Hand-over note: bomb squad visit

The squad wants a remotely driven, tracked bomb disposal robot. Today a technician walks up to swap the gripper for the disruptor. They want to grip and shoot on the same approach, with nobody going forward. With the neighbouring forces we expect 60 robots a year. Works cost should stay near €40,000 each, with no more than €20,000 of one-off tooling in total.

**Handling**
- Lift a 30 kg package held 400 mm ahead of the tracks, at any height from 100 to 700 mm, then carry it away.
- Hold 2-inch steel pipe (60.3 mm outside) securely, also if power fails.

**Their disruptor, which we must carry**
- Twin barrels in a recoil slide, 2.5 kg. Two 30 mm sleeves at 50 mm centres are there to hold it by.
- One shot is 25 N s; 2.1 kg runs back 144 mm.
- Its firing box needs 24 V and coded RS-485 commands.
- They shoot level at packages up to 900 mm high, and also at packages on the floor.

**Getting there**
- 5 km/h on the flat, 25° ramps, 60 mm clear under the body.
- Doorways of 700 mm. The van locker is 1,600 mm long and 950 mm high.
- Four people lift it in, so 120 kg at most.
- Two-hour sorties, half an hour of that driving.
- Heavy rain, then hosed down.

**Seeing and control**
- A zoom picture from at least 950 mm above the floor.
- Control and video by radio, or over a 200 m line where radio is banned. The line must not end up under the tracks when the robot backs out.
- Anyone standing beside the robot must be able to stop it, and it must not be able to fire while they work on it.

## Design

## What the numbers demand

The payload is 294 N. A shot carries 25²/(2 × 2.1) = 149 J; over 144 mm that is 1.03 kN on average. The damper's peak has to be measured, and hub, actuator and booms checked against it before release. On a 25° ramp at 120 kg the tracks must pull 497 N plus about 50 N of rolling drag. These three loads size the arms and the drive.

## Gripping and shooting on one approach

| Choice | Taken | Alternative, and why it loses |
|---|---|---|
| Tools | two arms, claw right, disruptor left | one arm with both tools: it cannot hold a package while the disruptor aims elsewhere |
| Reach | telescopic boom, 300 mm stroke | elbow: a second joint must lift the load and hold the recoil |
| Shoulder drive | self-locking linear actuator on a lever | geared hinge: gearbox and brake must hold 1.25 kN m |
| Track drive | friction on pneumatic tyres | toothed belt: special sprockets and a tensioner, against the tooling limit |
| Camera | lifting mast | fixed mast: a lens at 950 mm puts the housing top at 985 mm, above the locker |

There is no turret. The robot steers to aim sideways, which saves a slewing joint under each arm.

## Shoulders at the back

The shoulders stand at x = -330, near the rear axle, so a boom 665 mm long to its wrist lies over the hull. Run out, the grip point is 965 + 328 = 1,293 mm from the shoulder.

The payload alone asks 380 N m. With about 4 kg of wrist, 3 kg of claw and the boom, the total is near 460 N m. The 4,500 N actuator works on a 103 mm lever with the boom at its lowest, 4° down, and gives 464 N m. That is only just enough. At the 400 mm the squad asks for, the need falls to about 415 N m.

A shot across the boom acts 1,117 mm out. With the arm's weight it makes 1.25 kN m, or 11 to 14 kN in the actuator over its travel. The actuator holds 18 kN at rest, which a peak 1.3 times the mean would reach.

## A tube that slides under load

A 38 × 3 mm tube slides in a 50 × 64 mm boom between an acetal piston and an acetal nose. Run out, they span 155 mm. Payload, wrist and claw press on them with about 3.9 kN in total; at a friction of 0.28 that drags with 1.1 kN.

The 12 × 4 ball screw pushes 1,300 N with 1,300 × 0.004/(2π × 0.9) = 0.92 N m, and the motor gives 1 N m. The nut floats on four pins, so side load stays in the piston.

The tube bends most within the nose, at worst at its inner end. There recoil puts in 1.03 kN × 695 mm = 716 N m and the arm's weight about 60 N m more, which makes 290 MPa. This calls for 7075-T6 (yield 480 MPa). The piston is rectangular because both tools hang inboard of the boom and twist the tube.

## One wrist for two jobs

The claw needs 294 × 0.328 = 96 N m plus its own weight. The disruptor, 152 mm off the axis, gives 157 N m per shot. One 25:1 worm drive serves both: 11 N m × 25 × 0.44 = 121 N m. Its lead angle is 4.8°, so at a friction of 0.1 it holds without a brake at rest; under shaking from the tracks this is to be tested. The wheel's hub slips at 200 N m, so a shot's mean force does not move it, but a peak a quarter higher or a harder knock does.

Sharing the wrist makes 120 sets a year from the same milled pieces. Between the two wrists only the motor covers differ.

In the claw, one worm drives both fingers and also holds with the power off. The jaws' notches have 50° flanks about a 27 mm floor, so a 60.3 mm pipe rests on the flanks and cannot shift sideways.

## Tracks without sprockets

Each rear axle has a 36 N m, 130 rpm gear motor. At the belt's 0.12 m radius two motors pull 600 N and drive at 5.9 km/h. Chains drive the middle and front wheels too, so both ends of the belt grip.

The belt's carcass is 1,912 mm long and is stretched to 1,956 mm by inflating the tyres. At 4 N/mm for each 1%, its 66 mm width pulls 610 N a run. One end wheel then passes about 610 N at a wet friction of 0.35, against 600 N at the motor's peak, and the front wheel's grip comes on top. Steel guides down both sidewalls keep the belt on.

## The line behind and the picture above

Fibre carries video over the distance in a 2.5 mm tether. The drum holds 250 m: that needs 1.56 million mm³ at square packing, and the winding space is 1.89 million. A slip clutch set to 0.3 N m keeps 5 to 10 N on the line. The reel winds at 1.9 m/s even on its bare core, faster than the robot reverses, so it can take up the slack before the tracks reach it.

The mast lifts the zoom camera's tilt axis from 831 to 1,125 mm. A coiled cord follows it. Each arm's cable runs in an energy chain to the wrist.

## Power, stopping and firing

Two 22 Ah AGM blocks give 528 Wh. They are heavier than lithium but cheap and easy to replace. Their gas leaves by hoses through the front wall, because the hull is sealed.

The stop button behind the mast opens two relays in series, shuts the drive bridges and closes the spring brakes. Someone beside the run-out claw is 1.4 m from this button, so each boom needs a further one in the same loop, on its outer side, where a hand stays above the running tracks. The way for its lead has to be worked out: the right arm's socket has two of its 30 ways free, but the cables already fill their 7.8 mm clips, and the controller has only one socket for the loop. The firing supply passes a key switch on the rear wall, and its line is shorted at rest. The switch frees its key only when off, so a technician who holds the key has switched off. A key that came out either way would trust that to memory. The buttons on the booms and the jaws' tines, described below, are not in the model that follows, and both must be in before it is released.

## Making sixty a year

Apart from the track, nothing gets a mould. The boom's profile gets a die.

| Pieces | Material | Process, and what it asks |
|---|---|---|
| Hull pan; side plates | 5052-H32; 6061-T6 | laser, fold; laser, pockets routed to a 3 mm web; TIG welded |
| Tower cheeks, reel sides | 6061-T6 | laser; seating edge milled square and tapped |
| Booms, lever plates | 6061-T6 | booms extruded to their own profile and sawn, plates laser, welded; pivots reamed in line afterwards |
| Boom slide tubes | 7075-T6 | drawn tube, sawn, drilled, hard anodised |
| Pistons, noses, skids, chain guides | acetal | milled |
| Wrist frames, claw housing | 6061-T6 | milled; corner radii to suit the cutter |
| Axles, worms, wrist shafts | 42CrMo4 | turned, milled, seats ground |
| Finger plates; jaws | 7075-T6 | laser; milled |
| Tracks | natural rubber on woven polyamide | pressed round a mandrel |
| Track guides | 42CrMo4 | laser, folded soft, then hardened |
| Motor covers, claw cap, belt guard | PA12 | powder printed; hollow shapes without tools |

Motors, actuators, ball screws, worm wheels, wheels, chains, bearings and cameras are bought.

## Building and reaching it again

1. Weld the hull; fit skids, tray, axles, chains and gear motors.
2. Fit boards and batteries.
3. Rivet each belt on the bench, slide it on with three flat tyres, bolt up and inflate.
4. Bolt on the reel, then the deck with booms, actuators and mast already in place.
5. Add camera head, wrists, claw and disruptor; close the covers.

The board tray comes out through the battery hatch once the batteries and two screws from below are out. With flat batteries, the actuator's foot screw draws inboard and frees the boom to be lifted by hand.

## Verdicts

| Target | Verdict |
|---|---|
| Grip and shoot on one approach | met: two arms |
| 30 kg, 400 mm ahead, 100 to 700 mm high | reach met, at least 470 mm; lift missed for packages without a handle or edge, see below; with one, to be tested, about 10% in hand at the shoulder |
| Carry it away | only with the boom drawn in, and on a 25° ramp only facing uphill; to be tested |
| Hold 60.3 mm pipe without power | to be tested |
| Carry and supply the disruptor | to be tested, see below |
| Level shot to 900 mm | met from about 0.26 m to 1.07 m with the mast down; lower packages are shot from above, to be agreed with the squad, see below |
| Shot at the floor | met from above: 70° down, muzzle at 0.17 m |
| 5 km/h | met on rated speed, 5.9 km/h |
| 25° ramp | pull met, 600 N rated and 1,200 N peak against about 547 N; stability to be tested |
| 60 mm clearance | met, 70 mm under the screw heads |
| 700 mm doorway | met, 608 mm |
| Locker 1,600 × 950 mm | met, 1,442 × 862 mm with mast down and camera level |
| 120 kg | met on the 90 kg estimate, and still met if that is 15% low |
| Two-hour sortie | to be tested; controls and cameras draw 24 W, or about 50 of the 528 Wh, so driving decides: half an hour at the rated 54 A would take 648 Wh, so the mean draw must be measured, and larger blocks fitted if it is too high |
| Picture from 950 mm | met, lens at 1,121 mm |
| Radio; 200 m line | radio range to be tested; line met, 250 m |
| Line clear of the tracks | to be tested |
| Rain and hosing | to be tested |
| Stop; no firing during work | stop missed until each boom has its button, then to be tested; no firing to be tested |
| €40,000, €20,000 tooling | not costed, quotes to be got before release; served by bought wheels, shared wrists and a single mould; the boom's die adds to the tooling |

Weak spots that stay open, besides the boom buttons:

- **Tipping.** At full reach the load tips with 195 N m about the front axle, against roughly 260 N m from the robot's weight. Hard braking would tip it, and facing down a 25° ramp it would tip even standing still, so the load must be drawn in before it is carried off. Even that leaves only about 180 N m on the flat, or 163 N m on the ramp, against 1,180 × 0.4 × sin 25° = 199 N m, so a loaded robot must face uphill. The controller must hold the tracks to 0.1 m/s while the claw's telescope is out, a limit not yet in the model. Robot and load, 120 kg, then carry 0.6 J. With their common centre of gravity about 0.4 m up, tipping them on the flat takes 65²/(2 × 1,180 × 0.4) = 4.5 J. A sudden stop under full load on the flat is still to be tested, and the top speed with the load drawn in to be worked out from the brakes' torque.
- **Grip.** Each finger gives 22 N m, or 124 N at the notch. Friction alone cannot hold 30 kg, so the package needs a handle or an edge that one jaw can reach under. For all others the jaws need thin tines that slide underneath, cranked to lie flat while the claw points down, since with the boom 4° down a level claw is still 0.25 m above the floor. The wrist's 121 N m and the 10% in hand at the shoulder limit their length and weight, which have to be worked out and tried.
- **Low level shots.** Below about 0.26 m the damper would meet the hull. Devices on the floor are shot from above; whether that will do for every low package has to be asked of the squad.
- **Boom welds.** A shot at full reach bends the boom with about 1,040 N m at the ends of the lever plates. Walls of 3 mm all round would see nearly 100 MPa there, close to the 105 MPa or so at which welded 6061 yields. The top and bottom are therefore 5 mm thick, which gives 1,040,000/15,850 = 66 MPa at the mean force, below two thirds of that yield; a peak 1.6 times as high would reach it. This costs 0.25 kg a boom and a die for the profile. The extra metal is on the outside, because the slide fills the inside. This place gets the first strain gauges.
- **Twist.** The barrels sit 68 mm inboard of the boom, so a shot across the boom puts 70 N m into the acetal piston. Its wear needs watching.

design.py (build123d, millimetres) builds the pieces and their assembly, and ends with product, the parts list, where each made piece names the folder of its shop programs. Its other words: bodies: what moves as one, the first standing still; joins: how the copies of a body hold; joints: a tree, each at 0 in the pose drawn; stops: copies that meet at the end of a range; loops: pins that close a linkage; couples: gears, screws, belts and cables; springs: their two ends; cables: drawn only; order: each copy with the way it comes from, and how far; show: about six seconds of the product at work; yearly: how many are made in a year; spec: the ratings, loads, sizes and flows of such a product; drives: what moves each axis; tools: tool points with their payload; harnesses: wires and cables with their ends, holds and runs, cut to length. Part 1 of 5:

FILE: design.py
"""Tracked bomb disposal robot with a claw boom, a disruptor boom, a camera mast and a tether reel."""
import functools
import math
from collections import namedtuple
from contextlib import contextmanager

from build123d import *


def grid(us, vs):
    return [(u, v) for u in us for v in vs]


def circle_of(d, count, first=0, u=0, v=0):
    turns = [math.radians(first + 360 * k / count) for k in range(count)]
    return [(u + d / 2 * math.cos(t), v + d / 2 * math.sin(t)) for t in turns]


def both(size, middle=0):
    return (middle - size, middle + size)


CENTRE = [(0, 0)]
LEAD_IN = 0.5
SEAT, TIGHT = 0.01, 0.02  # k6 under a bearing, N7 round it
PITCH = {3: 0.5, 4: 0.7, 5: 0.8, 6: 1, 8: 1.25, 10: 1.5, 12: 1.75}  # ISO 261
CLEAR = {3: 3.4, 4: 4.5, 5: 5.5, 6: 6.6, 8: 9, 10: 11}  # ISO 273
GLAND_PITCH, COAX_GLAND = 1.5, 8  # EN 60423
KEY, KEY_SEAT, KEY_FLOOR, KEY_TOP = 6, 5.98, 6.5, 12.8  # DIN 6885 on a shaft of 20, seat P9

# Running gear; places along an axle count from the outside of the hull
AXLE_PITCH, AXLE_Z, TRACK_Y = 300, 135, 262
AXLE_XS = (-AXLE_PITCH, 0, AXLE_PITCH)
TYRE_D, TYRE_W, TYRE_LUGS, RIM_D = 234, 76, 30, 102
BELT_T, BELT_W, CLEATS, CLEAT_H, CLEAT_FOOT, CLEAT_TOP = 6, 72, 32, 12, 24, 14
GUIDE_T, GUIDE_W, GUIDE_DROP, GUIDE_RIVETS, RIVET_HOLE = 2, 20, 44, both(20), 4.1
STRIP_T, STRIP_W, STRIP_L = 1.5, 14, 56  # under each guide's rivets, let into the belt
CARCASS_AT, CARCASS_T, CARCASS_W = 2.8, 1.2, 66  # from the belt's inside
CARCASS_L, CARCASS_RATE = 1912, 4  # free length, and N/mm at 1%: stretched 2.3% round the inflated tyres, each run pulls 610 N
AXLE_D, AXLE_COLLAR, AXLE_END, AXLE_TIP = 20, (-15, -12), 67, 88
IDLE_TAIL, DRIVE_TAIL = -55, -120
CARRIER_PILOT, CARRIER_FLANGE, CARRIER_END, CARRIER_CLIP, CARRIER_LAND = 56, 7, 45, 36, (2, 22)
CARRIER_SLOTS, TAKE_UP = grid(both(18), both(33)), (-1, 7)  # the middle and front axles slide forward to tension the chains
CARRIER_BOLTS = [(u + sum(TAKE_UP) / 2, v) for u, v in CARRIER_SLOTS]
HUB_D, HUB_BACK, HUB_FACE, HUB_END = 35, 38, 60, 68
WHEEL_BOLTS = circle_of(66, 4, 20)
CHAIN_PITCH, CHAIN_ROLLER, CHAIN_PLATE, CHAIN_LINKS, SPROCKET_TEETH, SPROCKET_L = 9.525, 6.35, 8.2, 82, 19, 20  # ISO 606 06B-1
SPROCKET_R, SPROCKET_T = CHAIN_PITCH / 2 / math.sin(math.pi / SPROCKET_TEETH), 5.3
GEARBOX_FACE, GEARBOX_BACK, DRIVE_MOTOR_AXIS, DRIVE_MOTOR_END = -48, -118, -88, 200
GEARBOX_BOLTS = grid(both(40), both(44))
SKID_BOLTS, SKID_L, SKID_SOLE, SKID_LANE = grid(both(10), [-34]), 96, -82, (32, -42)
CHAIN_GUIDE_BOLTS = grid(both(9), both(11))

# Hull
HULL_X, HULL_Y, HULL_BOTTOM, HULL_TOP, HULL_CHAMFER = 395, 198, 72, 234, 38
SIDE_T, PAN_T, DECK_T, HATCH_T, TRAY_T, PAN_LIP = 8, 4, 6, 3, 6, 28
INNER_Y, FLOOR, DECK_Z = HULL_Y - SIDE_T, HULL_BOTTOM + PAN_T, HULL_TOP + DECK_T
TRAY_Z, EDGE_Y = FLOOR + TRAY_T, HULL_Y - SIDE_T / 2
DECK_END = 20
DECK_SIDE_XS, HATCH_SIDE_XS = (-365, -305, -245, -185, -125, -60, 2), (50, 205, 360)
DECK_REAR, DECK_FRONT = grid([-380], both(100)), grid([DECK_END - 8], both(60) + both(152) + both(171))  # a downward shot lifts a front corner with 5.3 kN, on three screws
HATCH_REAR, HATCH_FRONT = grid([DECK_END + 8], both(70)), grid([378], both(70))
DECK_BOLTS = grid(DECK_SIDE_XS, both(EDGE_Y)) + DECK_REAR + DECK_FRONT
HATCH_BOLTS = grid(HATCH_SIDE_XS, both(EDGE_Y)) + HATCH_REAR + HATCH_FRONT
BAR_BOLTS = grid(both(8, DECK_END), [HULL_TOP - 8])
LACING_AT, LACING_D = (-280, 214), 10
SIDE_WEB, SIDE_POCKETS = 3, [((-385, -351), (118, 217)), ((-249, -173), (84, 178)), ((-127, -40), (84, 166)), ((-268, -172), (196, 217)),
                             ((46, 127), (84, 217)), ((173, 260), (84, 184)), ((346, 385), (118, 217))]
SIDE_SPARES = grid((-191, -176), [186])  # accessory holes, closed by screws
CHAIN_GUARD_Z, CHAIN_GUARD_T, CHAIN_GUARD_BOLTS = 171, 1, grid(both(50), [15])
GASKET_T, GASKET_GAP = 3, 2
SERVICE_X, SERVICE_Y, SERVICE_LAP = (-272, -42), 58, 14
SERVICE_BOLTS = grid((-265, -157, -49), both(SERVICE_Y + SERVICE_LAP / 2))
RAIL_X, RAIL_W, RAIL_H, RAIL_Z, RAIL_SLOTS, RAIL_FLOOR = 360, 16, 38, 214, both(9), 4
RAIL_XS = (-335, -160, 160, 335)
BATTERY, BATTERY_XS, BATTERY_POSTS = (181, 167, 77), (68, 249.2), grid(both(68), [58])  # 22 Ah block on its side
GAS_PORT, GAS_SPIGOT, GAS_VENTS = (40, 24), 8, grid((116, 92), [126])  # the blocks' gas goes by hose through the front wall
HOSE_TIE = (238, 121)
LINER_GAP, LINER_W, STRAP_W, STRAP_PAD, STRAP_GAP, STRAP_BOLTS = 4, 6, 40, 6, 4, grid([0], both(101))
TRAY_BOLTS, FRAME_BOLTS = grid((-310, -75), [0]), grid([158], both(101))
STANDOFF, TIE_MOUNT_H, TIE_MOUNT_YS = 8, 5, (-40, 0, 40)
BOARD_T, BOARD_EDGE = 1.6, 4.5
BOARDS = {"Controller board": (66, 112), "Axis board": (54, 112), "Power board": (66, 156), "Traction board": (148, 54)}
CONTROLLER_X, AXIS_BOARD_XS, POWER_X, TRACTION_AT = -310, (-247, -191, -135), -72, (-78, 200)
HEAT_XS, HEAT_HALF, HEAT_RELIEF, HEAT_BOLTS = (-9, 33), 20, (9, 4.5), grid(both(15, 12), [0])  # under the bridge, from the board's middle
HEAT_PAD_T, HEAT_GAP = 1, 0.8
RADIO, RADIO_Y, RADIO_Z, RADIO_BOLTS = (26, 76, 70), 60, 158, grid(both(28), [0])
FUSE_AT, FUSE_BOLTS, STUDS = (270, 200), grid(both(34), [0]), grid(both(18), [0])
ISOLATOR_AT, ISOLATOR_BOLTS = (70, 190), grid(both(20), [0])
FRONT_CAMERA_AT, VENT_AT, CHARGE_AT, ARMING_AT = (-40, 195), (-130, 205), (135, 160), (-160, 150)
TOW_EYES = grid(both(112), [160])
ARM_SOCKETS, SOCKET_THREAD = [(-172, 206), (145, 206)], 20
REAR_GLANDS = [(50, 208), (85, 208), (172, 208)]  # reel motor, fibre, whip antenna
DECK_TIES = [(-185, -100), (-185, 100), (-258, -100)]
DECK_GLANDS = [(-185, -172), (-185, 172), (-262, -176)]  # actuators, stub antenna
SMALL_CAMERA, CAMERA_EARS, CAMERA_FACE_BOLTS = (34, 34, 26), grid([0], both(21)), grid(both(13.5), [13])
ANTENNA_REACH, ANTENNA_FOOT_T, ANTENNA_BOLTS = 50, 5, [(0, 0), (-18, 0)]
WHIP_FOOT, STUB_AT, STUB_HEADING = (-385, 180, 175), (-335, -205), -50  # the whip's x, y and heading; the stub stands between the lever pin's sweep and the track's guides
STUB_BOLTS = grid(both(14), [24])

# Shoulders and booms; x runs along the boom from the shoulder
SHOULDER_X, SHOULDER_Z, BOOM_Y = -330, 330, 113
BOOM_ANGLE, BOOM_OUT = {"right": -3, "left": 17}, {"right": 0, "left": 65}
SHOULDER_RANGE, STROKE = (-4, 68), 300
WRIST_FREE = 47  # the boom angle at which a tool swings clear of hull, mast and the other arm
BOOM_W, BOOM_H, TUBE_WALL, BOOM_START, BOOM_END = 50, 60, 3, 15, 472
BOOM_SKIN = 2  # more on the boom's top and bottom, outside: a shot across it at full reach then gives 66 MPa beside the lever plates' welds
BOOM_TOP = BOOM_H / 2 + BOOM_SKIN
LEVER_T, LEVER_PIN, LEVER_PIN_D, ROD_PIN, EYE_PIN = 8, (94, 67), 20, 16, 12
TRUNNION_D, TRUNNION_BUSH, TRUNNION_BOLTS = 20, 24, circle_of(31, 3, 90)
CHEEK_IN, CHEEK_T, CHEEK_R, CHEEK_XS = 35.2, 10, 42, (-26, 0, 26)
CHEEK_SPARES = grid([30], (-20, -34))  # accessory holes, closed by screws
TOE_L, TOE_HEIGHTS, TOE_XS = 232, (22, 50), (-20, 80, 150, 220)  # the outer cheek's long foot
ACTUATOR_FOOT, ACTUATOR_Y, ACTUATOR_LENGTHS, EYE_W = (-25, 262), 168, (240, 380), 20
CLEVIS_HALF, CLEVIS_BOLTS = 24.5, grid(both(13), both(16.5))
CASE_BACK, CASE_FLOOR, MOTOR_DROP, MOTOR_SEAT = -28, -2, 51, 4
CASE_BOLTS, RETAINER_BOLTS, RETAINER_T = [(6, 22), (6, -24)], grid([0], both(17)), 3
CASE_COVER_BOLTS = grid(both(19), [23]) + grid(both(21), [-36])
SLIDE_D, SLIDE_START, PISTON_L, NOSE_L, NOSE_LIP, GLIDE = 38, 25, 30, 50, 8, 0.3
PLUG_PLAY = 0.2  # in or on raw tube
NOSE_BOLTS = grid([-18], both(20))
PISTON_PINS, DRIVE_PIN, DRIVE_PIN_TIP, PISTON_RELIEF = grid(both(7, PISTON_L / 2), [0]), (6, 12), 12.5, (20, 1.5)
SCREW_D, SCREW_LEAD, NUT_FLOAT = 12, 4, 1  # ISO 3408 ball screw; its nut floats further than the piston can shift
NUT_D = SLIDE_D - 2 * (TUBE_WALL + NUT_FLOAT)
BELT_PITCH, SMALL_PULLEY, LARGE_PULLEY = 3, 20, 60  # HTD 3M
Motor = namedtuple("Motor", "d long boss bolts shaft flat out tang tang_from thread", defaults=[3])
MOTOR_42 = Motor(42, 114, 25, circle_of(35, 4, 45), 12, 11, 20, 5, 10, 4)
MOTOR_36 = Motor(36, 110, 22, circle_of(28, 4, 45), 8, 7, 20, 5, 10)
MOTOR_28 = Motor(28, 66, 16, circle_of(22, 4, 45), 6, 5.5, 18, 4, 12)
BRAKED_36, BRAKED_28 = MOTOR_36._replace(long=128), MOTOR_28._replace(long=80)
MOTOR_SOCKET, MOTOR_SOCKET_OUT = 100, 24
TRUNK_D, CLIP_EYE, CLIP_T, CASE_CLIP, BOOM_CLIPS = 7.8, (11, 6.5), 3, (-12, -6), grid((140, 270, 400), [-6])
SADDLE_AT, SADDLE_EYE = (212, -8), 3.2  # keeps the telescope motor's lead off the actuator
CHAIN_ANCHOR, CHAIN_STRAIGHTS, CHAIN_SECTION, CHAIN_LINK = (432, 1), 600, (16, 13), 15

# Wrists; x runs along the boom from the wrist axis
WRIST_X, WRIST_UP, WRIST_HALF, WRIST_SIDE_T = 665, 6, 25, 10
WRIST_FRONT, WRIST_BACK, WRIST_TOP, WRIST_BOTTOM, SOCKET_BACK, SOCKET_TOP, COVER_BACK = 46, -48, 81, -46, -105, 18, -172
WRIST_OUT, WRIST_SEAT, WORM_CAP_T = WRIST_HALF + WRIST_SIDE_T, WRIST_HALF + 6, 5
Worm = namedtuple("Worm", "module d long teeth face centres")
WRIST_WORM = Worm(3, 36, 36, 25, 24, 55.65)
WRIST_SIDE_BOLTS = [(-38, -36), (-40, 28), (35, -35), (39, 28)]
CROSS_BOLTS = grid((-60, -94), [-WRIST_UP])
WORM_CAP_BOLTS = grid(both(19), both(19, WRIST_WORM.centres))
WORM_SHIM = 0.5
ADAPTER_T, ADAPTER_BOLTS = 4, grid(both(20), both(18.5, WRIST_WORM.centres))
WRIST_COVER_BOLTS = grid([-77], both(WRIST_OUT - WRIST_SIDE_T / 2))
CHAIN_POST, CHAIN_POST_TOP, INSERT_D, INSERT_L = (-160, CHAIN_ANCHOR[1]), 90, 4, 5.7
HEX, HUB_IN, HUB_OUT, WRIST_BORE, WRIST_THREAD, WRIST_END = 19, 36, 46, 10, 17, 52
HEX_PLAY = 0.1  # across the flats, off the shaft: a milled hexagon enters any broached one
WRIST_JOURNAL, WHEEL_SEAT, WHEEL_HUB = 25, 28, 19
WRIST_KEY, WRIST_KEY_FLOOR, WRIST_KEY_TOP = (8, 7, 32), 10, 17.3  # DIN 6885 on a shaft of 28

# Claw; x runs along the roll axis
CLAW_PITCH, CLAW_RANGE, CLAW_ROLL, CLAW_DROP, CLAW_HALF = 161, (-110, 165), -30, 20, 34
CLAW_BACK, CLAW_FRONT, CAP_BACK, GEAR_FLOOR, ROLL_MOTOR_FACE = 15, 106, -28, 91, 87
ROLL_MODULE, ROLL_TEETH, PINION_TEETH, ROLL_GEAR = 1, 60, 20, (96, 104)
ROLL_CENTRES = ROLL_MODULE * (ROLL_TEETH + PINION_TEETH) / 2
SPINDLE_D, SPINDLE_BACK, SPINDLE_NOSE, ROLL_BEARINGS = 35, 20, 114, (27, 84)
SPINDLE_CLIP = ROLL_BEARINGS[0] - 2
CLAW_CHEEK_BOLTS, CLAW_FLUTES = grid((42, 76), both(18)), (-15, 0, 15)
CLAW_COVER_BOLTS = grid(both(27), [-27]) + grid(both(24), [30])
CAP_BOLTS, SLIP_RING_BOLTS, CAP_HALF, CAP_WALL = [(22, -22), (-21, 42)], [(22, 22), (-22, -22)], 30, 2.5
CLAW_CAMERA_AT, CLAW_CAMERA_TILT = (70, -104), 20  # looks over the knuckles at the jaws' notches
CAMERA_POST_T, CAMERA_POST_BOLTS, CAP_LEAD_X = 3, grid((48, 74), [-6]), 7
GRIP_WORM, GRIP_JOURNAL = Worm(2, 24, 26, 23, 20, 35.1), 5.98
THRUST_BEARING, THRUST_SEAT_T, THRUST_PLAY = (12, 26, 9), 3, 0.1  # ISO 104 size 51101
FINGER_X, FINGER_T, FINGER_OPEN, FINGER_PINS = 150, 5, 45, grid(both(13), [0])
PALM_BOLTS, PALM_WINDOW, PALM_GAP, PALM_HALF = grid(both(4.2), both(18)), (120, 168), 15.3, 24.5
JAW_BOLTS, JAW_ROOT, JAW_TIP = [(122, -20), (142, -24)], 114, 258
JAW_NOTCH, NOTCH_DEPTH, NOTCH_FLOOR, NOTCH_FLANK, JAW_TOOTH = 178, 13, 27, 50, (10, 2)  # the notch seats a pipe of 60

# Disruptor head; upright, from the wrist axis
HEAD_RANGE, HEAD_PLATE, HEAD_HALF, HEAD_TOP, HEAD_BOTTOM = (-170, 75), (54, 62), 95, 138, -50
HEAD_CHEEK_ZS, MOUNT_ZS = (-15, 50, 122), (-35, 18, 44, 70)
HEAD_SPARES = grid(both(86), (101, 126))  # accessory holes, closed by screws
MOUNT_Y, MOUNT_T, BARREL_X, BARREL_D, BARREL_YS = -68, 12, 152, 26, both(25)  # all that the head carries swings in the lane between its own boom and the claw
CRADLE_D, CRADLE_HALF, CRADLE_ENDS, RECOIL = 30, 42, (-58, 92), 144
CLAMP_T, CLAMP_H, CLAMP_ZS, CLAMP_BOLTS = 22, 44, (-28, 64), grid([0], both(12))
FIRING_BOX_BOLTS, AIM_CAMERA_AT, HEAD_CLIP = grid((86, 100), [-38]), (97, 62), (74, -CLIP_EYE[0])
FIRING_BOX_XS, FIRING_BOX_T, FIRING_BOX_TOP, FIRING_PLUGS, FIRING_SOCKET = (32, 68, 127), 25, -12, grid((42, 106), [15]), (100, 13)
HEAD_LEAD_HOLES = grid(both(MOUNT_T / 2 + CLIP_EYE[1] - MOUNT_Y), [0])

# Mast and camera head
MAST_X, MAST_W, MAST_TOP, MAST_FOOT_T, SHELF_Z, SHELF_T = -350, 50, 665, 8, 405, 6
MAST_FOOT_BOLTS, MAST_GLANDS, LIFT_BOLTS = grid((-11, 31), both(48)), grid([10], both(46)), grid(both(10), [0])
MAST_NOSE_BOLTS = {"X": grid(both(17.5), [-18]), "Y": grid(both(17.5), [-10])}
MAST_TUBE_Z, MAST_HEAD_Z, MAST_HEAD_T, MAST_SOCKET = 360, 742, 25, 19
MAST_RANGE = (MAST_TOP + NOSE_LIP - MAST_HEAD_Z, MAST_TOP - NOSE_L - MAST_TUBE_Z - PISTON_L)
CORD_AT, CORD_SOCKET_H, CORD_COIL, CORD_D, CORD_TURNS = (-22, 42), 30, 20, 6, 18
STOP_AT, STOP_BOLTS, REAR_CAMERA_AT, SHELF_HOLE = (-52, -8), grid([0], both(15)), (-78, 48), (-48, CORD_AT[1])
PAN_BACK, PAN_Z, PAN_RANGE, POST_D, POST_L = 68, 792, (-175, 175), 24, 85
PAN_X, PAN_WALL, UPRIGHT_Y, TILT_Z = (-19, 22), 8, 30, 108
PAN_COVER_BOLTS = [(-32, 4), (42, 4), (62, 4), (-44, 38), (34, 62)]
HEAD_MOTOR_H, HEAD_MOTOR_TAIL, HEAD_MOTOR_BOLTS, HEAD_SHAFT, HEAD_FLAT = 22, 46, grid((-20, 11), both(12.5)), 12, 11
PAN_MOTOR_BOLTS, TILT_MOTOR_BOLTS = [(v, -u) for u, v in HEAD_MOTOR_BOLTS], [(v, TILT_Z + u) for u, v in HEAD_MOTOR_BOLTS]
CAMERA_GLAND, PAN_HOLE, PAN_TIE = (0, 0), (0, 26), (50, 34.4)
PAN_Y, LEAD_PLATE_T, LEAD_PLATE_BOLTS = (-48, 72), 2, grid(both(9, sum(PAN_X) / 2), (10, 37))
UPRIGHT_SPARES = grid(both(11, sum(PAN_X) / 2), (16, TILT_Z))  # accessory holes, closed by screws
TILT_ANGLE, TILT_RANGE, CAMERA, CAMERA_Y = -40, (-80, 80), (92, 70, 62), -14
CAMERA_END_BOLTS, TILT_HUB_BOLTS, ZOOM_BOLTS = grid(both(31), both(27)), circle_of(22, 3, 90), grid(both(20), [0])

# Tether reel; x and z from the drum's axis
REEL_X, REEL_Z, REEL_IN, REEL_SIDE_T = -518, 329, 114, 8
DRUM_HALF, DRUM_FLANGE, DRUM_CORE, WINDING_D, DRUM_BOLTS = 102, 145, 60, 124, circle_of(32, 3, 90)
REEL_OUT = REEL_IN + REEL_SIDE_T
REEL_MOTOR_AT, WIND_AT, WIND_LEAD, REEL_RODS = (86, -108), (-78, -52.5), 7.5, [(-78, -103), (20, -112)]
REEL_MOUNT_ZS = (196, 216)
GUARD_BOLTS, GUARD_H, ROTARY_JOINT_BOLT = [(-30, -20), (43, -54)], 37, (18, -12)
CARRIAGE_Y, CARRIAGE_HALF, GUIDE_START, GUIDE_D, GUIDE_WALL, GUIDE_BEND = 60, 16, (-106, -81), 16, 2, 48
CARRIAGE_FACE, TRUMPET_BORE, TRUMPET_SHANK, TRUMPET_R, TRUMPET_FLARE = -63, 6, (14, 13), 50, 36
GUIDE_SOCKET, GUIDE_SPRING, GUIDE_PATH = 22, 28, [(26, 45), (120, -60), (26, 0)]  # straight, then bend

BLACK, ANODISED, HARD_COAT = "#1b1d21 paint", "#202226 anodised aluminium", "#383b41 anodised aluminium"
ALU, SHEET_ALU, HARD_ALU, STEEL, STAINLESS = "aluminium 6061-T6", "aluminium 5052-H32", "aluminium 7075-T6", "alloy steel 42CrMo4", "stainless steel 304"
ACETAL = "acetal (POM)"


# ---------------------------------------------------------------- outlines
# An outline is a Round, or a list of corners (one point) and arcs (three points) joined by lines.
Round = namedtuple("Round", "d u v", defaults=(0, 0))


def poly(*corners):
    """Corners (u, v) or (u, v, radius)."""
    outline = []
    for before, here, after in zip(corners[-1:] + corners[:-1], corners, corners[1:] + corners[:1]):
        if len(here) == 2 or not here[2]:
            outline.append([here[:2]])
            continue
        p = Vector(*here[:2])
        a, b = (Vector(*before[:2]) - p).normalized(), (Vector(*after[:2]) - p).normalized()
        half = math.acos(a.dot(b)) / 2
        leg, crown = here[2] / math.tan(half), here[2] / math.sin(half) - here[2]
        outline.append([(q.X, q.Y) for q in (p + a * leg, p + (a + b).normalized() * crown, p + b * leg)])
    return outline


def rect(us, vs, r=0):
    return poly((us[0], vs[0], r), (us[1], vs[0], r), (us[1], vs[1], r), (us[0], vs[1], r))


def wrap(*circles):
    """A band drawn anticlockwise round circles (u, v, radius); a negative radius is a hollow."""
    normals = [math.atan2(b[1] - a[1], b[0] - a[0]) - math.acos((a[2] - b[2]) / math.dist(a[:2], b[:2])) for a, b in zip(circles, circles[1:] + circles[:1])]
    outline = []
    for (u, v, r), start, end in zip(circles, normals[-1:] + normals[:-1], normals):
        sweep_by = (end - start) % math.tau if r > 0 else -((start - end) % math.tau)
        outline.append([(u + r * math.cos(start + sweep_by * f), v + r * math.sin(start + sweep_by * f)) for f in (0, 0.5, 1)])
    return outline


def slot(us, v, d):
    """Round ends about two centres along u."""
    return wrap((us[0], v, d / 2), (us[1], v, d / 2))


def hexagon(across):
    return poly(*circle_of(across / math.cos(math.pi / 6), 6))


def flatted(d, across):
    """A round with one flat toward +u."""
    u = across - d / 2
    v = math.sqrt(d * d / 4 - u * u)
    return [[(u, v), (-d / 2, 0), (u, -v)]]


def involute(module, count, backlash, helix=0, turned_by=0, addendum=1):
    """Teeth of 20 degrees, one of them on +u."""
    slant = math.cos(math.radians(helix))
    r, pressure = module * count / 2 / slant, math.atan(math.tan(math.radians(20)) / slant)
    base, tip, root = r * math.cos(pressure), r + addendum * module, r - 1.25 * module
    start = max(base, root)

    def half(radius):
        a = math.acos(min(base / radius, 1))
        return math.pi / 2 / count - backlash / 2 / r + math.tan(pressure) - pressure - math.tan(a) + a

    outline = []
    for k in range(count):
        for side in (-1, 1):
            at = lambda q: (q * math.cos(t := turned_by + math.tau * k / count + side * half(q)), q * math.sin(t))
            flank = [[at(root)]] * (root < base) + [[at(q) for q in (start, 0.6 * start + 0.4 * tip, tip)][::-side]]
            outline += flank[::-side]
    return outline


# ---------------------------------------------------------------- features
# Each works inside a BuildPart, along "X", "Y" or "Z" from a to b; (u, v) are the other two axes in their order.
PIECES, MAKERS, FEATURES, OPEN = {}, {}, {}, []


def spot(axis, u, v, w):
    return Vector({"X": (w, u, v), "Y": (u, w, v), "Z": (u, v, w)}[axis])


def note(kind, **sizes):
    """Keeps the feature in the piece's table, from which its threads are listed and its programs written."""
    OPEN[-1].append(dict(kind=kind, **sizes))


def sketch(axis, outline, w):
    with BuildSketch({"X": Plane.YZ.offset(w), "Y": Plane.XZ.offset(-w), "Z": Plane.XY.offset(w)}[axis], mode=Mode.PRIVATE) as drawn:
        if isinstance(outline, Round):
            with Locations((outline.u, outline.v)):
                Circle(outline.d / 2)
        else:
            edges = []
            for here, after in zip(outline, outline[1:] + outline[:1]):
                if len(here) == 3:
                    edges.append(Edge.make_three_point_arc(*here))
                if math.dist(here[-1], after[0]) > 1e-6:
                    edges.append(Edge.make_line(here[-1], after[0]))
            make_face(edges)
    return drawn.sketch


def prism(axis, outline, a, b, mode=Mode.ADD):
    extrude(sketch(axis, outline, a), amount=abs(b - a), dir=spot(axis, 0, 0, b - a).normalized(), mode=mode)


def pad(axis, outline, a, b):
    note("pad", axis=axis, outline=outline, a=a, b=b)
    prism(axis, outline, a, b)


def pocket(axis, outline, a, b, kind="pocket"):
    note(kind, axis=axis, outline=outline, a=a, b=b)
    prism(axis, outline, a, b, Mode.SUBTRACT)


def sink(axis, d, spots, a, b, mouth=0):
    with Locations(*[Plane(spot(axis, u, v, a), z_dir=spot(axis, 0, 0, b - a)).location for u, v in spots]):
        Cylinder(d / 2, abs(b - a), align=(Align.CENTER, Align.CENTER, Align.MIN), mode=Mode.SUBTRACT)
        if mouth:
            Cone(mouth / 2, d / 2 - 0.5, (mouth - d) / 2 + 0.5, align=(Align.CENTER, Align.CENTER, Align.MIN), mode=Mode.SUBTRACT)


def drill(axis, d, spots, a, b, mouth=0):
    note("drill", axis=axis, d=d, spots=spots, a=a, b=b, mouth=mouth)
    sink(axis, d, spots, a, b, mouth)


def countersunk(axis, thread, spots, a, b):
    drill(axis, CLEAR[thread], spots, a, b, mouth=2.24 * thread)  # ISO 10642


def bore(axis, d, spots, a, b, lead_in=True):
    """An H7 hole."""
    mouth = (d + 2 * LEAD_IN) * lead_in
    note("bore", axis=axis, d=d, spots=spots, a=a, b=b, mouth=mouth)
    sink(axis, d, spots, a, b, mouth)


def tap(axis, d, spots, a, b, through=False, pitch=None):
    pitch = pitch or PITCH[d]
    note("tap", axis=axis, d=d, spots=spots, a=a, b=b, through=through, pitch=pitch, mouth=0)
    sink(axis, d, spots, a, b)
    if not through:
        sink(axis, d - pitch, spots, a, b + math.copysign(2 * pitch, b - a))


def male_thread(d, a, b, pitch=None):
    note("thread", axis="Z", d=d, spots=CENTRE, a=a, b=b, pitch=pitch or PITCH[d])


def turned(*corners):
    """A body of revolution about Z from corners (diameter, z) or (diameter, z, chamfer): up the outside, down the inside."""
    points = []
    for before, here, after in zip(corners[-1:] + corners[:-1], corners, corners[1:] + corners[:1]):
        p = Vector(here[0] / 2, here[1])
        points += [p + (Vector(q[0] / 2, q[1]) - p).normalized() * here[2] for q in (before, after)] if len(here) == 3 else [p]
    note("turned", profile=[(p.X, p.Y) for p in points])
    revolve(sketch("Y", [[(p.X, p.Y)] for p in points], 0), Axis.Z)


def sleeve(inside, outside, a, b):
    turned((inside, a), (outside, a), (outside, b), (inside, b))


def groove(floor, rim, a, b):
    note("groove", floor=floor, rim=rim, a=a, b=b)
    revolve(sketch("Y", rect((floor / 2, rim / 2 + math.copysign(0.1, rim - floor)), (a, b)), 0), Axis.Z, mode=Mode.SUBTRACT)


def keyseat(middle, long):
    pocket("X", rect(both(KEY_SEAT / 2), both(long / 2, middle), KEY_SEAT / 2), AXLE_D / 2 + SEAT, KEY_FLOOR)


def keyway(a, b):
    pocket("Z", rect((0, KEY_TOP), both(KEY / 2)), a, b, kind="keyway")


def box_tube(axis, w, h, a, b, skin=0):
    """The skin thickens the top and bottom on the outside."""
    note("stock", axis=axis, a=a, b=b, section={"type": "box", "w": w, "h": h + 2 * skin, "wall": TUBE_WALL, "r": TUBE_WALL, **({"caps": TUBE_WALL + skin} if skin else {})})
    prism(axis, rect(both(w / 2), both(h / 2 + skin), TUBE_WALL), a, b)
    prism(axis, rect(both(w / 2 - TUBE_WALL), both(h / 2 - TUBE_WALL)), a, b, Mode.SUBTRACT)


def round_tube(axis, d, a, b):
    note("stock", axis=axis, a=a, b=b, section={"type": "tube", "d": d, "wall": TUBE_WALL})
    prism(axis, Round(d), a, b)
    prism(axis, Round(d - 2 * TUBE_WALL), a, b, Mode.SUBTRACT)


def folded(axis, line, t, r, a, b):
    """Sheet of thickness t along the middle line, bent with the inside radius r."""
    note("folded", axis=axis, line=line, t=t, r=r, a=a, b=b)
    ways = [(Vector(*q) - Vector(*p)).normalized() for p, q in zip(line, line[1:])]
    sides = {1: [], -1: []}
    for p, come, go in zip(line, ways[:1] + ways, ways + ways[-1:]):
        left, bend = Vector(-come.Y - go.Y, come.X + go.X) / (1 + come.dot(go)), come.cross(go).Z
        for side, corners in sides.items():
            q = Vector(*p) + left * side * t / 2
            corners.append((q.X, q.Y, 0 if abs(bend) < 1e-6 else r if bend * side > 0 else r + t))
    prism(axis, poly(*sides[1], *sides[-1][::-1]), a, b)


def teeth(module, count, a, b, backlash, helix=0, addendum=1):
    """Cuts the blank's rim between a and b to involute teeth."""
    note("teeth", module=module, teeth=count, a=a, b=b, backlash=backlash, helix=helix)
    twist = (b - a) / 2 * math.sin(math.radians(helix)) / (module * count / 2)
    root = module * (count / math.cos(math.radians(helix)) - 2.5)
    revolve(sketch("Y", rect((root / 2 - 0.2, root), (a, b)), 0), Axis.Z, mode=Mode.SUBTRACT)
    faces = [sketch("Z", involute(module, count, backlash, helix, by, addendum), z) for by, z in ((-twist, a), (twist, b))]
    rim = loft(faces, ruled=True, mode=Mode.PRIVATE) if helix else extrude(faces[0], amount=b - a, dir=(0, 0, 1), mode=Mode.PRIVATE)
    add(rim - extrude(sketch("Z", Round(root - 1), a), amount=b - a, mode=Mode.PRIVATE))


def lead_angle(worm):
    return round(math.degrees(math.atan(worm.module / worm.d)), 2)


def wheel_tip(worm):
    return round(worm.module * (worm.teeth / math.cos(math.radians(lead_angle(worm))) + 2), 2)


def throated_teeth(worm, backlash):
    """The rim of a wheel that wraps round its worm; the enveloping flanks are drawn helical"""
    teeth(worm.module, worm.teeth, *both(worm.face / 2), backlash, lead_angle(worm), addendum=1.3)
    revolve(sketch("Y", Round(worm.d - 2 * worm.module, worm.centres), 0), Axis.Z, mode=Mode.SUBTRACT)


def worm_thread(worm):
    """One right-hand start about z = 0, with a gap on +x there."""
    note("worm", worm=worm)
    lead, flank = math.pi * worm.module, math.tan(math.radians(20))
    rows = [(worm.d / 2 + h, lead / 4 + h * flank) for h in (-1.25 * worm.module, 1.1 * worm.module)]
    gap = sketch("Y", poly(*[(r, -w) for r, w in rows], *rows[::-1]), 0)
    one_turn = sweep(gap, Edge.make_helix(lead, lead, worm.d / 2), is_frenet=True, mode=Mode.PRIVATE)
    reach = math.ceil(worm.long / 2 / lead + 0.4)
    for k in range(-reach, reach):
        add(one_turn.moved(Location((0, 0, k * lead))), mode=Mode.SUBTRACT)


def piece(name, entry):
    def register(make):
        @functools.cache
        @functools.wraps(make)
        def build():
            OPEN.append(FEATURES.setdefault(name, []))
            shape = make()
            threads = [{"male": f["kind"] == "thread", "d": f["d"], "pitch": f["pitch"], "from": list(spot(f["axis"], *s, f["a"])), "to": list(spot(f["axis"], *s, f["b"]))}
                       for f in OPEN.pop() if f["kind"] in ("tap", "thread") for s in f["spots"]]
            if threads and "grams" in entry:
                entry["threads"] = threads
            return shape

        build.piece, PIECES[name], MAKERS[name] = name, entry, build
        return build

    return register


def made(name, material=ALU, finish=ANODISED):
    return piece(name, {"folder": name.lower().replace(" ", "_"), "material": material, "finish": finish})


def bought(name, sold_as, grams, material="steel", finish="steel", **more):
    return piece(name, {"bought": sold_as, "material": material, "finish": finish, "grams": grams, **more})


# ---------------------------------------------------------------- standard parts
SCREW_KINDS = {"Cap screw": "ISO4762", "Button screw": "ISO7380", "Countersunk screw": "ISO10642", "Hex bolt": "ISO4017", "Set screw": "ISO4026"}
CAP_HEAD, BUTTON_HEAD, SPANNER = {3: 5.5, 4: 7, 5: 8.5, 6: 10, 8: 13}, {3: 5.7, 4: 7.6, 5: 9.5, 6: 10.5, 8: 14}, {6: 10, 8: 13, 12: 18}
NUT_HEIGHTS = {8: (6.8, 9.2), 12: (10.8, 14.4)}
BEARINGS = {"6204": (20, 47, 14), "7202": (15, 35, 11), "6905": (25, 42, 9), "6801": (12, 21, 5), "708": (8, 22, 7), "6807": (35, 47, 7)}
OTHER_BEARINGS = {"6807": ("sealed ball bearing 6807-2RS, 35 x 47 x 7", 34), "6905": ("sealed ball bearing 6905-2RS, 25 x 42 x 9", 42),
                  "7202": ("angular contact ball bearing 7202-B-2RS, 15 x 35 x 11", 46), "708": ("angular contact ball bearing 708-A, 8 x 22 x 7", 12)}


def make_screw(kind, d, long):
    with BuildPart() as screw:
        tip = [(0, -long), (d, -long, 0.1 * d)]
        top = {"Cap screw": d, "Button screw": 0.55 * d}.get(kind, 0)
        if kind == "Cap screw":
            turned(*tip, (d, 0), (CAP_HEAD[d], 0), (CAP_HEAD[d], top, 0.08 * d), (0, top))
        elif kind == "Countersunk screw":
            turned(*tip, (d, -0.62 * d), (2.24 * d, 0), (0, 0))
        else:
            turned(*tip, (d, 0), (0, 0))
        if kind == "Button screw":
            r = BUTTON_HEAD[d] / 2
            revolve(sketch("Y", [[(0, 0)], [(r, 0)], [(r, 0.15 * top), (0.76 * r, 0.66 * top), (0.42 * r, top)], [(0, top)]], 0), Axis.Z)
        if kind == "Hex bolt":
            pad("Z", hexagon(SPANNER[d]), 0, 0.66 * d)
        else:
            pocket("Z", hexagon({"Cap screw": 0.8, "Set screw": 0.5}.get(kind, 0.6) * d), top, top - 0.4 * d)
    return screw.part


def make_lock_nut(d):
    with BuildPart() as nut:
        pad("Z", hexagon(SPANNER[d]), 0, NUT_HEIGHTS[d][0])
        turned((0, 0), (0.94 * SPANNER[d], 0), (0.94 * SPANNER[d], NUT_HEIGHTS[d][1], 1), (0, NUT_HEIGHTS[d][1]))
        drill("Z", d, CENTRE, 0, NUT_HEIGHTS[d][1])
    return nut.part


def make_ring(inside, outside, thick, gap=0):
    with BuildPart() as ring:
        sleeve(inside, outside, 0, thick)
        if gap:
            pocket("Z", rect((0, outside), both(gap / 2)), 0, thick)
    return ring.part


def make_bush(inside, outside, long, flange, lip):
    with BuildPart() as bush:
        turned((inside, -long), (outside, -long, 0.3), (outside, 0), (flange, 0), (flange, lip), (inside, lip, 0.3))
    return bush.part


def make_key(long):
    with BuildPart() as key:
        pad("X", rect(both(KEY / 2), both(long / 2), KEY / 2), KEY_FLOOR, KEY_FLOOR + KEY)
    return key.part


def make_shoulder_screw(d, long, thread, thread_l, head_d, head_h):
    with BuildPart() as screw:
        turned((0, -thread_l), (thread, -thread_l, LEAD_IN), (thread, 0), (d - 0.04, 0), (d - 0.04, long), (head_d, long), (head_d, long + head_h, LEAD_IN), (0, long + head_h))
        pocket("Z", hexagon(d / 2), long + head_h, long + 0.4 * head_h)
        male_thread(thread, 0, -thread_l)
    return screw.part


def make_gland(thread, hole):
    with BuildPart() as gland:
        turned((0, -6), (thread, -6), (thread, 6), (thread + 2, 6), (thread + 2, 18, 2.5), (0, 18))
        for span in ((0, 3), (7, 13)):
            pad("Z", hexagon(thread + 3), *span)
        drill("Z", hole, CENTRE, 18, -6)
        male_thread(thread, 0, -6, GLAND_PITCH if thread > COAX_GLAND else PITCH[thread])
    return gland.part


@piece("Track rivet", {"bought": f"RIVET 4x{BELT_T + GUIDE_T}"})
def make_track_rivet():
    grip = BELT_T + GUIDE_T
    with BuildPart() as rivet:
        revolve(sketch("Y", [[(0, -grip - 2.4), (2.1, -grip - 1.75), (3.5, -grip)], [(2, -grip)], [(2, 0)], [(3.5, 0), (2.1, 1.75), (0, 2.4)]], 0), Axis.Z)
    return rivet.part


def make_dowel(d, long):
    with BuildPart() as dowel:
        turned((0, 0), (d, 0, 0.4), (d, long, 0.4), (0, long))
    return dowel.part


@bought("Shaft nut", "slotted shaft nut KM3, M17 x 1", 13, finish="zinc steel")
def make_shaft_nut():
    with BuildPart() as nut:
        turned((0, 0), (28, 0), (28, 5, 1), (0, 5))
        for u, v in circle_of(28, 4):
            pocket("Z", rect(both(2, u), both(2, v)), 0, 5)
        tap("Z", WRIST_THREAD, CENTRE, 0, 5, through=True, pitch=1)
    return nut.part


@bought("Key 8x32", "parallel key DIN 6885 A {} x {} x {}".format(*WRIST_KEY), 13)
def make_wrist_key():
    wide, high, long = WRIST_KEY
    with BuildPart() as key:
        pad("X", rect(both(wide / 2), both(long / 2), wide / 2), WRIST_KEY_FLOOR, WRIST_KEY_FLOOR + high)
    return key.part


@bought("Spindle circlip", "external circlip DIN 471 35 x 1.5", 4, "spring steel", "blackened steel", flexible=True)
def make_spindle_circlip():
    lugs = grid([19], both(4))
    with BuildPart() as clip:
        sleeve(33, 40.8, 0, 1.5)
        for lug in lugs:
            pad("Z", Round(5.4, *lug), 0, 1.5)
        drill("Z", 2.5, lugs, 0, 1.5)
        pocket("Z", rect((0, 25), both(1.5)), 0, 1.5)
    return clip.part


piece("Washer M6", {"bought": "ISO7089 M6", "material": "stainless steel"})(functools.partial(make_ring, 6.4, 12, 1.6))
piece("Washer M4", {"bought": "ISO7089 M4", "material": "stainless steel"})(functools.partial(make_ring, 4.3, 9, 0.8))
for part_name, pin_sizes in (("Finger dowel", (4, 30)), ("Drive pin", DRIVE_PIN)):
    piece(part_name, {"bought": "ISO2338 {}x{}".format(*pin_sizes)})(functools.partial(make_dowel, *pin_sizes))
for size in NUT_HEIGHTS:
    piece(f"Lock nut M{size}", {"bought": f"ISO7040 M{size}"})(functools.partial(make_lock_nut, size))
for number, (hole_d, outer_d, width) in BEARINGS.items():
    split_d = hole_d + 0.32 * (outer_d - hole_d)
    for half_name, share, ring_sizes in (("inner", 0.25, (hole_d, split_d, width)), ("outer", 0.75, (split_d + 0.2, outer_d, width))):
        listed = {"bought": OTHER_BEARINGS[number][0], "material": "steel", "grams": OTHER_BEARINGS[number][1] * share} if number in OTHER_BEARINGS else {"bought": f"BEARING {number}"}
        piece(f"Bearing {number} {half_name} ring", listed)(functools.partial(make_ring, *ring_sizes))
for part_name, catalogue, weight, ring_sizes in [
    ("Wheel washer", "thick washer 13 x 30 x 5", 22, (13, 30, 5)), ("Axle washer", "plain washer 8.4 x 28 x 3", 13, (8.4, 28, 3)),
    ("Pin washer", "plain washer 6.4 x 25 x 2", 7, (6.4, 25, 2)), ("Hub shim", "support washer DIN 988 20 x 28 x 2", 5, (20.1, 28, 2)),
]:
    bought(part_name, catalogue, weight, "stainless steel")(functools.partial(make_ring, *ring_sizes))
for part_name, catalogue, weight, ring_sizes in [
    ("Carrier circlip", "internal circlip DIN 472 47 x 1.75", 7, (42, 49.5, 1.75, 8)), ("Head circlip", "external circlip DIN 471 12 x 1", 1, (11.5, 16, 1, 3)),
    ("Pin circlip", "external circlip DIN 471 16 x 1", 1, (15.2, 21, 1, 3)),
]:
    bought(part_name, catalogue, weight, "spring steel", "blackened steel", flexible=True)(functools.partial(make_ring, *ring_sizes))
for part_name, weight, ring_sizes in [("Hub seal", 11, (35, 47, 7)), ("Wrist seal", 3, (25, 32, 4)), ("Spindle seal", 4, (45, 52, 4))]:
    bought(part_name, "rotary shaft seal {} x {} x {}, NBR".format(*ring_sizes), weight, "rubber NBR", "black rubber")(functools.partial(make_ring, *ring_sizes))
for part_name, weight, bush_sizes in [("Shoulder bush", 14, (20.04, 24.05, 8, 28, 2)), ("Reel bush", 4, (12.04, 14.04, 8, 20, 1)), ("Worm bush", 2, (6.04, 8.03, 6, 12, 1))]:
    bought(part_name, "flanged bronze bush {:.0f} x {:.0f} x {}, flange {} x {}".format(*bush_sizes), weight, "bronze", "bronze")(functools.partial(make_bush, *bush_sizes))
for size in (22, 32, 90):
    bought(f"Key 6x{size}", f"parallel key DIN 6885 A 6 x 6 x {size}", round(0.27 * size))(functools.partial(make_key, size))
for part_name, weight, screw_sizes in [("Clevis screw", 56, (12, 35, 10, 16, 18, 9)), ("Finger screw", 23, (8, 40, 6, 11, 13, 5.5)), ("Lid screw", 3, (5, GASKET_GAP + HATCH_T, 4, 8, 9, 4))]:
    bought(part_name, "shoulder screw {} x {}, M{}".format(*screw_sizes), weight, "stainless steel")(functools.partial(make_shoulder_screw, *screw_sizes))  # ISO 7379
for part_name, size, cable_d in (("Lead gland", 12, 4.2), ("Coax gland", COAX_GLAND, 2.5)):
    bought(part_name, f"cable gland M{size}, IP68, closed to {cable_d}", size - 6, "PA6", "black plastic")(functools.partial(make_gland, size, cable_d))
for part_name, bush_sizes in [("Deck grommet", (10, 14.2, DECK_T, 18, 1.5)), ("Shelf grommet", (6.8, 9.2, SHELF_T, 13, 1.5)), ("Head grommet", (4, 6.2, PAN_WALL, 9, 1.5)),
                              ("Plate grommet", (8, 12.2, HEAD_PLATE[1] - HEAD_PLATE[0], 16, 1.5))]:
    bought(part_name, "rubber cable bush {} x {:.0f} x {}, flange {} x {}".format(*bush_sizes), 1, "rubber", "black rubber")(functools.partial(make_bush, *bush_sizes))
bought("Guide eyelet", "flanged ceramic eyelet 6 x 11.6 x 10", 4, "ceramic", "dark grey plastic")(functools.partial(make_bush, 6, GUIDE_D - 2 * (GUIDE_WALL + PLUG_PLAY), 10, GUIDE_D, 3))
bought("Post grommet", "split rubber bush 12 x 4.1 x 10", 1, "rubber", "black rubber")(functools.partial(make_ring, 4.1, 12.2, 10))
bought("Shaft grommet", "split rubber bush 10 x 6 x 8", 1, "rubber", "black rubber")(functools.partial(make_ring, 6, WRIST_BORE + 0.2, 8))


# ---------------------------------------------------------------- hull
def shifted(spots, u, v):
    return [(a + u, b + v) for a, b in spots]


@made("Hull pan", SHEET_ALU, BLACK)
def make_hull_pan():
    x, low, high = HULL_X - PAN_T / 2, HULL_BOTTOM + PAN_T / 2, HULL_TOP - PAN_T / 2
    bow = [(x - HULL_CHAMFER, low), (x, low + HULL_CHAMFER), (x, high), (HULL_X - PAN_LIP, high)]
    rear, front = (-HULL_X, PAN_T - HULL_X), (HULL_X, HULL_X - PAN_T)
    with BuildPart() as pan:
        folded("Y", [(-u, v) for u, v in bow[::-1]] + bow, PAN_T, 6, -INNER_Y, INNER_Y)
        drill("Z", CLEAR[4], TRAY_BOLTS + FRAME_BOLTS, HULL_BOTTOM, FLOOR)
        drill("X", CLEAR[8], TOW_EYES, *rear)
        drill("X", CLEAR[5], grid(both(REEL_IN + REEL_SIDE_T / 2), REEL_MOUNT_ZS), *rear)
        drill("X", CLEAR[4], [s for y in both(RADIO_Y) for s in shifted(RADIO_BOLTS, y, RADIO_Z)], *rear)
        tap("X", SOCKET_THREAD, ARM_SOCKETS + [ARMING_AT], *rear, through=True, pitch=GLAND_PITCH)
        tap("X", SOCKET_THREAD, [CHARGE_AT], *front, through=True, pitch=GLAND_PITCH)
        tap("X", 12, REAR_GLANDS[:2], *rear, through=True, pitch=GLAND_PITCH)
        tap("X", COAX_GLAND, REAR_GLANDS[2:], *rear, through=True)
        tap("X", 12, [VENT_AT] + GAS_VENTS, *front, through=True, pitch=GLAND_PITCH)
        drill("X", 19, [ISOLATOR_AT, FRONT_CAMERA_AT], *front)
        drill("X", CLEAR[4], shifted(ISOLATOR_BOLTS, *ISOLATOR_AT), *front)
        drill("X", CLEAR[3], [(FRONT_CAMERA_AT[0] + y, FRONT_CAMERA_AT[1]) for y, _ in CAMERA_FACE_BOLTS], *front)
        tap("Z", 4, DECK_REAR + HATCH_FRONT, HULL_TOP, HULL_TOP - PAN_T, through=True)
    return pan.part


def side_plate(fuse):
    bow = [(HULL_X - HULL_CHAMFER, HULL_BOTTOM, 8), (HULL_X, HULL_BOTTOM + HULL_CHAMFER, 8), (HULL_X, HULL_TOP, 8)]
    across, inward = both(SIDE_T / 2), -1 if fuse else 1
    with BuildPart() as plate:
        pad("Y", poly(*[(-u, v, r) for u, v, r in bow[::-1]], *bow), *across)
        drill("Y", CARRIER_PILOT + 0.4, [(AXLE_XS[0], AXLE_Z)], *across)
        for x in AXLE_XS[1:]:
            pocket("Y", slot([x + shift for shift in TAKE_UP], AXLE_Z, CARRIER_PILOT + 0.4), *across)
        for xs, zs in SIDE_POCKETS:
            pocket("Y", rect(xs, zs, 9), inward * SIDE_T / 2, inward * (SIDE_WEB - SIDE_T / 2))
        tap("Y", 6, [s for x in AXLE_XS for s in shifted(CARRIER_BOLTS, x, AXLE_Z)], *across, through=True)
        drill("Y", CLEAR[6], shifted(GEARBOX_BOLTS, -AXLE_PITCH, AXLE_Z), *across)
        for x in both(AXLE_PITCH / 2):
            drill("Y", CLEAR[6], shifted(SKID_BOLTS, x, AXLE_Z), *across)
            drill("Y", CLEAR[5], shifted(CHAIN_GUIDE_BOLTS, x, AXLE_Z), *across)
        tap("Y", 4, grid(RAIL_XS, [RAIL_Z + RAIL_SLOTS[0]]) + SIDE_SPARES + shifted(FUSE_BOLTS, *FUSE_AT) * fuse, *across, through=True)
        tap("Y", 3, shifted(board_holes("Traction board") + HEAT_BOLTS, *TRACTION_AT) + shifted(CHAIN_GUARD_BOLTS, TRACTION_AT[0], CHAIN_GUARD_Z), *across, through=True)
        countersunk("Y", 4, BAR_BOLTS + [LACING_AT], *across[::-1 if fuse else 1])
        tap("Z", 4, grid(DECK_SIDE_XS + HATCH_SIDE_XS, [0]), HULL_TOP, HULL_TOP - 12)
    return plate.part


@made("Right side plate", finish=BLACK)
def make_right_side_plate():
    return side_plate(fuse=False)


@made("Left side plate", finish=BLACK)
def make_left_side_plate():
    return side_plate(fuse=True)


@made("Cross bar")
def make_cross_bar():
    with BuildPart() as bar:
        pad("Y", rect(both(15, DECK_END), (HULL_TOP - 15, HULL_TOP)), -INNER_Y, INNER_Y)
        for side in (-1, 1):
            tap("Y", 4, BAR_BOLTS, side * INNER_Y, side * (INNER_Y - 10))
        tap("Z", 4, DECK_FRONT + HATCH_REAR, HULL_TOP, HULL_TOP - 15, through=True)
    return bar.part

@made("Lacing bar", finish="aluminium")
def make_lacing_bar():
    with BuildPart() as bar:
        pad("Y", Round(LACING_D), -INNER_Y, INNER_Y)
        for side in (-1, 1):
            tap("Y", 4, CENTRE, side * INNER_Y, side * (INNER_Y - 10))
    return bar.part


CHEEK_YS = both(CHEEK_IN + CHEEK_T / 2, BOOM_Y)
TOWER_BOLTS = shifted(grid(CHEEK_XS, both(CHEEK_YS[0])) + grid(TOE_XS, both(CHEEK_YS[1])), SHOULDER_X, 0)
CLEVIS_DECK_BOLTS = [s for y in both(ACTUATOR_Y) for s in shifted(CLEVIS_BOLTS, ACTUATOR_FOOT[0], y)]
ANTENNA_DECK_BOLTS = [circle_of(2 * u, 1, WHIP_FOOT[2], *WHIP_FOOT[:2])[0] for u, _ in ANTENNA_BOLTS] + shifted(STUB_BOLTS, *STUB_AT)


@made("Deck", finish=BLACK)
def make_deck():
    down = (DECK_T, 0)
    with BuildPart() as deck:
        pad("Z", rect((-HULL_X, DECK_END - 0.5), both(HULL_Y), 3), 0, DECK_T)
        pocket("Z", rect(SERVICE_X, both(SERVICE_Y), 8), *down)
        drill("Z", CLEAR[4], DECK_BOLTS, *down)
        drill("Z", CLEAR[6], TOWER_BOLTS + CLEVIS_DECK_BOLTS, *down)
        drill("Z", 32, [(MAST_X, 0)], *down)
        tap("Z", 4, SERVICE_BOLTS + ANTENNA_DECK_BOLTS, *down, through=True)
        drill("Z", CLEAR[5], shifted(MAST_FOOT_BOLTS, MAST_X, 0), *down)
        tap("Z", 12, DECK_GLANDS[:2], *down, through=True, pitch=GLAND_PITCH)
        tap("Z", COAX_GLAND, DECK_GLANDS[2:], *down, through=True)
        drill("Z", 14, shifted(MAST_GLANDS, MAST_X, 0), *down)
    return deck.part


HATCH_OUTLINE = rect((DECK_END + 0.5, HULL_X), both(HULL_Y + 1), 3)
SERVICE_OUTLINE = rect((SERVICE_X[0] - SERVICE_LAP, SERVICE_X[1] + SERVICE_LAP), both(SERVICE_Y + SERVICE_LAP), 10)


@made("Battery hatch", finish=BLACK)
def make_battery_hatch():
    with BuildPart() as hatch:
        pad("Z", HATCH_OUTLINE, 0, HATCH_T)
        drill("Z", 6, HATCH_BOLTS, HATCH_T, 0)
    return hatch.part


@made("Hatch gasket", "foam", "black rubber")
def make_hatch_gasket():
    with BuildPart() as gasket:
        pad("Z", HATCH_OUTLINE, 0, GASKET_T)
        pocket("Z", rect((DECK_END + 15, HULL_X - PAN_LIP), both(INNER_Y - 2), 4), GASKET_T, 0)
        drill("Z", 5, HATCH_BOLTS, GASKET_T, 0)
    return gasket.part


@made("Service cover", finish=BLACK)
def make_service_cover():
    with BuildPart() as cover:
        pad("Z", SERVICE_OUTLINE, 0, HATCH_T)
        drill("Z", 6, SERVICE_BOLTS, HATCH_T, 0)
    return cover.part


@made("Service gasket", "foam", "black rubber")
def make_service_gasket():
    with BuildPart() as gasket:
        pad("Z", SERVICE_OUTLINE, 0, GASKET_T)
        pocket("Z", rect(SERVICE_X, both(SERVICE_Y), 8), GASKET_T, 0)
        drill("Z", 5, SERVICE_BOLTS, GASKET_T, 0)
    return gasket.part


@made("Side rail", "aluminium 6063-T6", "aluminium")
def make_side_rail():
    tee = [(RAIL_W, -4), (RAIL_W - 2.5, -4), (RAIL_W - 2.5, -6.5), (RAIL_FLOOR, -6.5)]
    face = [(u, z + v) for z in RAIL_SLOTS for u, v in tee + [(u, -v) for u, v in tee[::-1]]]
    with BuildPart() as rail:
        pad("X", poly((0, -RAIL_H / 2), (RAIL_W, -RAIL_H / 2, 1.5), *face, (RAIL_W, RAIL_H / 2, 1.5), (0, RAIL_H / 2)), -RAIL_X, RAIL_X)
        drill("Y", CLEAR[4], grid(RAIL_XS, RAIL_SLOTS[:1]), 0, RAIL_FLOOR)
    return rail.part


@made("Track skid", ACETAL, "#2b2e35 plastic")
def make_track_skid():
    """The ramped sole stands between the guides' legs; with the belt lifted against it, the inner leg passes 2 under the bridge to the hull."""
    lane, bridge = SKID_LANE
    half = [(14, SKID_SOLE, 30), (46, SKID_SOLE + 12, 4), (15, -20, 6)]
    with BuildPart() as skid:
        pad("Y", poly(*half, *[(-u, v, r) for u, v, r in half[::-1]]), 0, SKID_L)
        pocket("Y", rect(both(62), (SKID_SOLE - 16, bridge)), 0, lane)
        tap("Y", 6, SKID_BOLTS, 0, 24)
    return skid.part


@made("Chain guard", SHEET_ALU, "aluminium")
def make_chain_guard():  # a shelf between the chain and the traction board
    t, half = CHAIN_GUARD_T, BOARDS["Traction board"][0] / 2
    with BuildPart() as guard:
        folded("X", [(-t / 2, 22), (-t / 2, t / 2), (-38, t / 2)], t, t, *both(half - 5))
        for side in (-1, 1):
            pocket("Z", rect(both(10, side * half), (-3, 30)), 22, 0)
        pocket("Y", rect(both(HEAT_XS[1] + 1), (8, 30), 2), -t, 0)  # round the heat block
        drill("Y", CLEAR[3], CHAIN_GUARD_BOLTS, -t, 0)
    return guard.part


def chain_guide(long):
    """A crowned block between the two runs of a chain."""
    crown = SPROCKET_R - CHAIN_PLATE / 2 - 0.1
    with BuildPart() as guide:
        pad("Y", [[(-18, 4 - crown), (0, -crown), (18, 4 - crown)], [(18, crown - 4), (0, crown), (-18, crown - 4)]], -long, 0)
        tap("Y", 5, CHAIN_GUIDE_BOLTS, 0, -14)
    return guide.part


@made("Rear chain guide", ACETAL, "white plastic")
def make_rear_chain_guide():
    return chain_guide(32)


@made("Front chain guide", ACETAL, "white plastic")
def make_front_chain_guide():
    return chain_guide(32 + SPROCKET_L)


@made("Board tray", finish="anodised aluminium")
def make_board_tray():  # two screws from below free it, and it comes out by the battery hatch
    boards = [("Controller board", CONTROLLER_X), ("Power board", POWER_X)] + [("Axis board", x) for x in AXIS_BOARD_XS]
    half = [(-346, 58), (POWER_X - 35, 58), (POWER_X - 35, 80), (-37, 80)]
    with BuildPart() as tray:
        pad("Z", poly(*[(u, -v, 4) for u, v in half], *[(u, v, 4) for u, v in half[::-1]]), 0, TRAY_T)
        for name, x in boards:
            for side in (-1, 1):
                pocket("Z", rect(both(BOARDS[name][0] / 2 - 4, x), both(19, side * 27), 5), TRAY_T, 0)
        tap("Z", 4, TRAY_BOLTS, TRAY_T, 0, through=True)
        tap("Z", 3, [s for name, x in boards for s in shifted(board_holes(name), x, 0)], TRAY_T, 0, through=True)
    return tray.part


def round_batteries(gap):
    return rect((BATTERY_XS[0] - BATTERY[0] / 2 - gap, BATTERY_XS[1] + BATTERY[0] / 2 + gap), both(BATTERY[1] / 2 + gap), 3 + gap)


@made("Battery liner", "foam", "black rubber")
def make_battery_liner():  # squeezed by a third, it takes up the blocks' tolerance
    with BuildPart() as liner:
        pad("Z", round_batteries((LINER_GAP + LINER_W) / 2), 0, TRAY_T)
        pocket("Z", round_batteries((LINER_GAP - LINER_W) / 2), TRAY_T, 0)
    return liner.part


@made("Battery frame", finish="anodised aluminium")
def make_battery_frame():
    with BuildPart() as frame:
        pad("Z", rect((-34, 351), both(110), 6), 0, TRAY_T)
        pocket("Z", round_batteries(LINER_GAP), TRAY_T, 0)
        tap("Z", 4, FRAME_BOLTS + [s for x in BATTERY_XS for s in shifted(STRAP_BOLTS, x, 0)], TRAY_T, 0, through=True)
    return frame.part


@made("Strap pad", "foam", "black rubber")
def make_strap_pad():
    with BuildPart() as cushion:
        pad("Z", rect(both(STRAP_W / 2), both(BATTERY[1] / 2 - 4), 2), -STRAP_PAD, 0)
    return cushion.part


@made("Battery strap", SHEET_ALU)
def make_battery_strap():
    half = [(BATTERY[1] / 2 + 3.5, BATTERY[2] + STRAP_GAP - TRAY_T + 1), (BATTERY[1] / 2 + 3.5, 1), (110, 1)]
    with BuildPart() as strap:
        folded("X", [(-u, v) for u, v in half[::-1]] + half, 2, 2, *both(STRAP_W / 2))
        drill("Z", CLEAR[5], STRAP_BOLTS, 2, 0)
    return strap.part
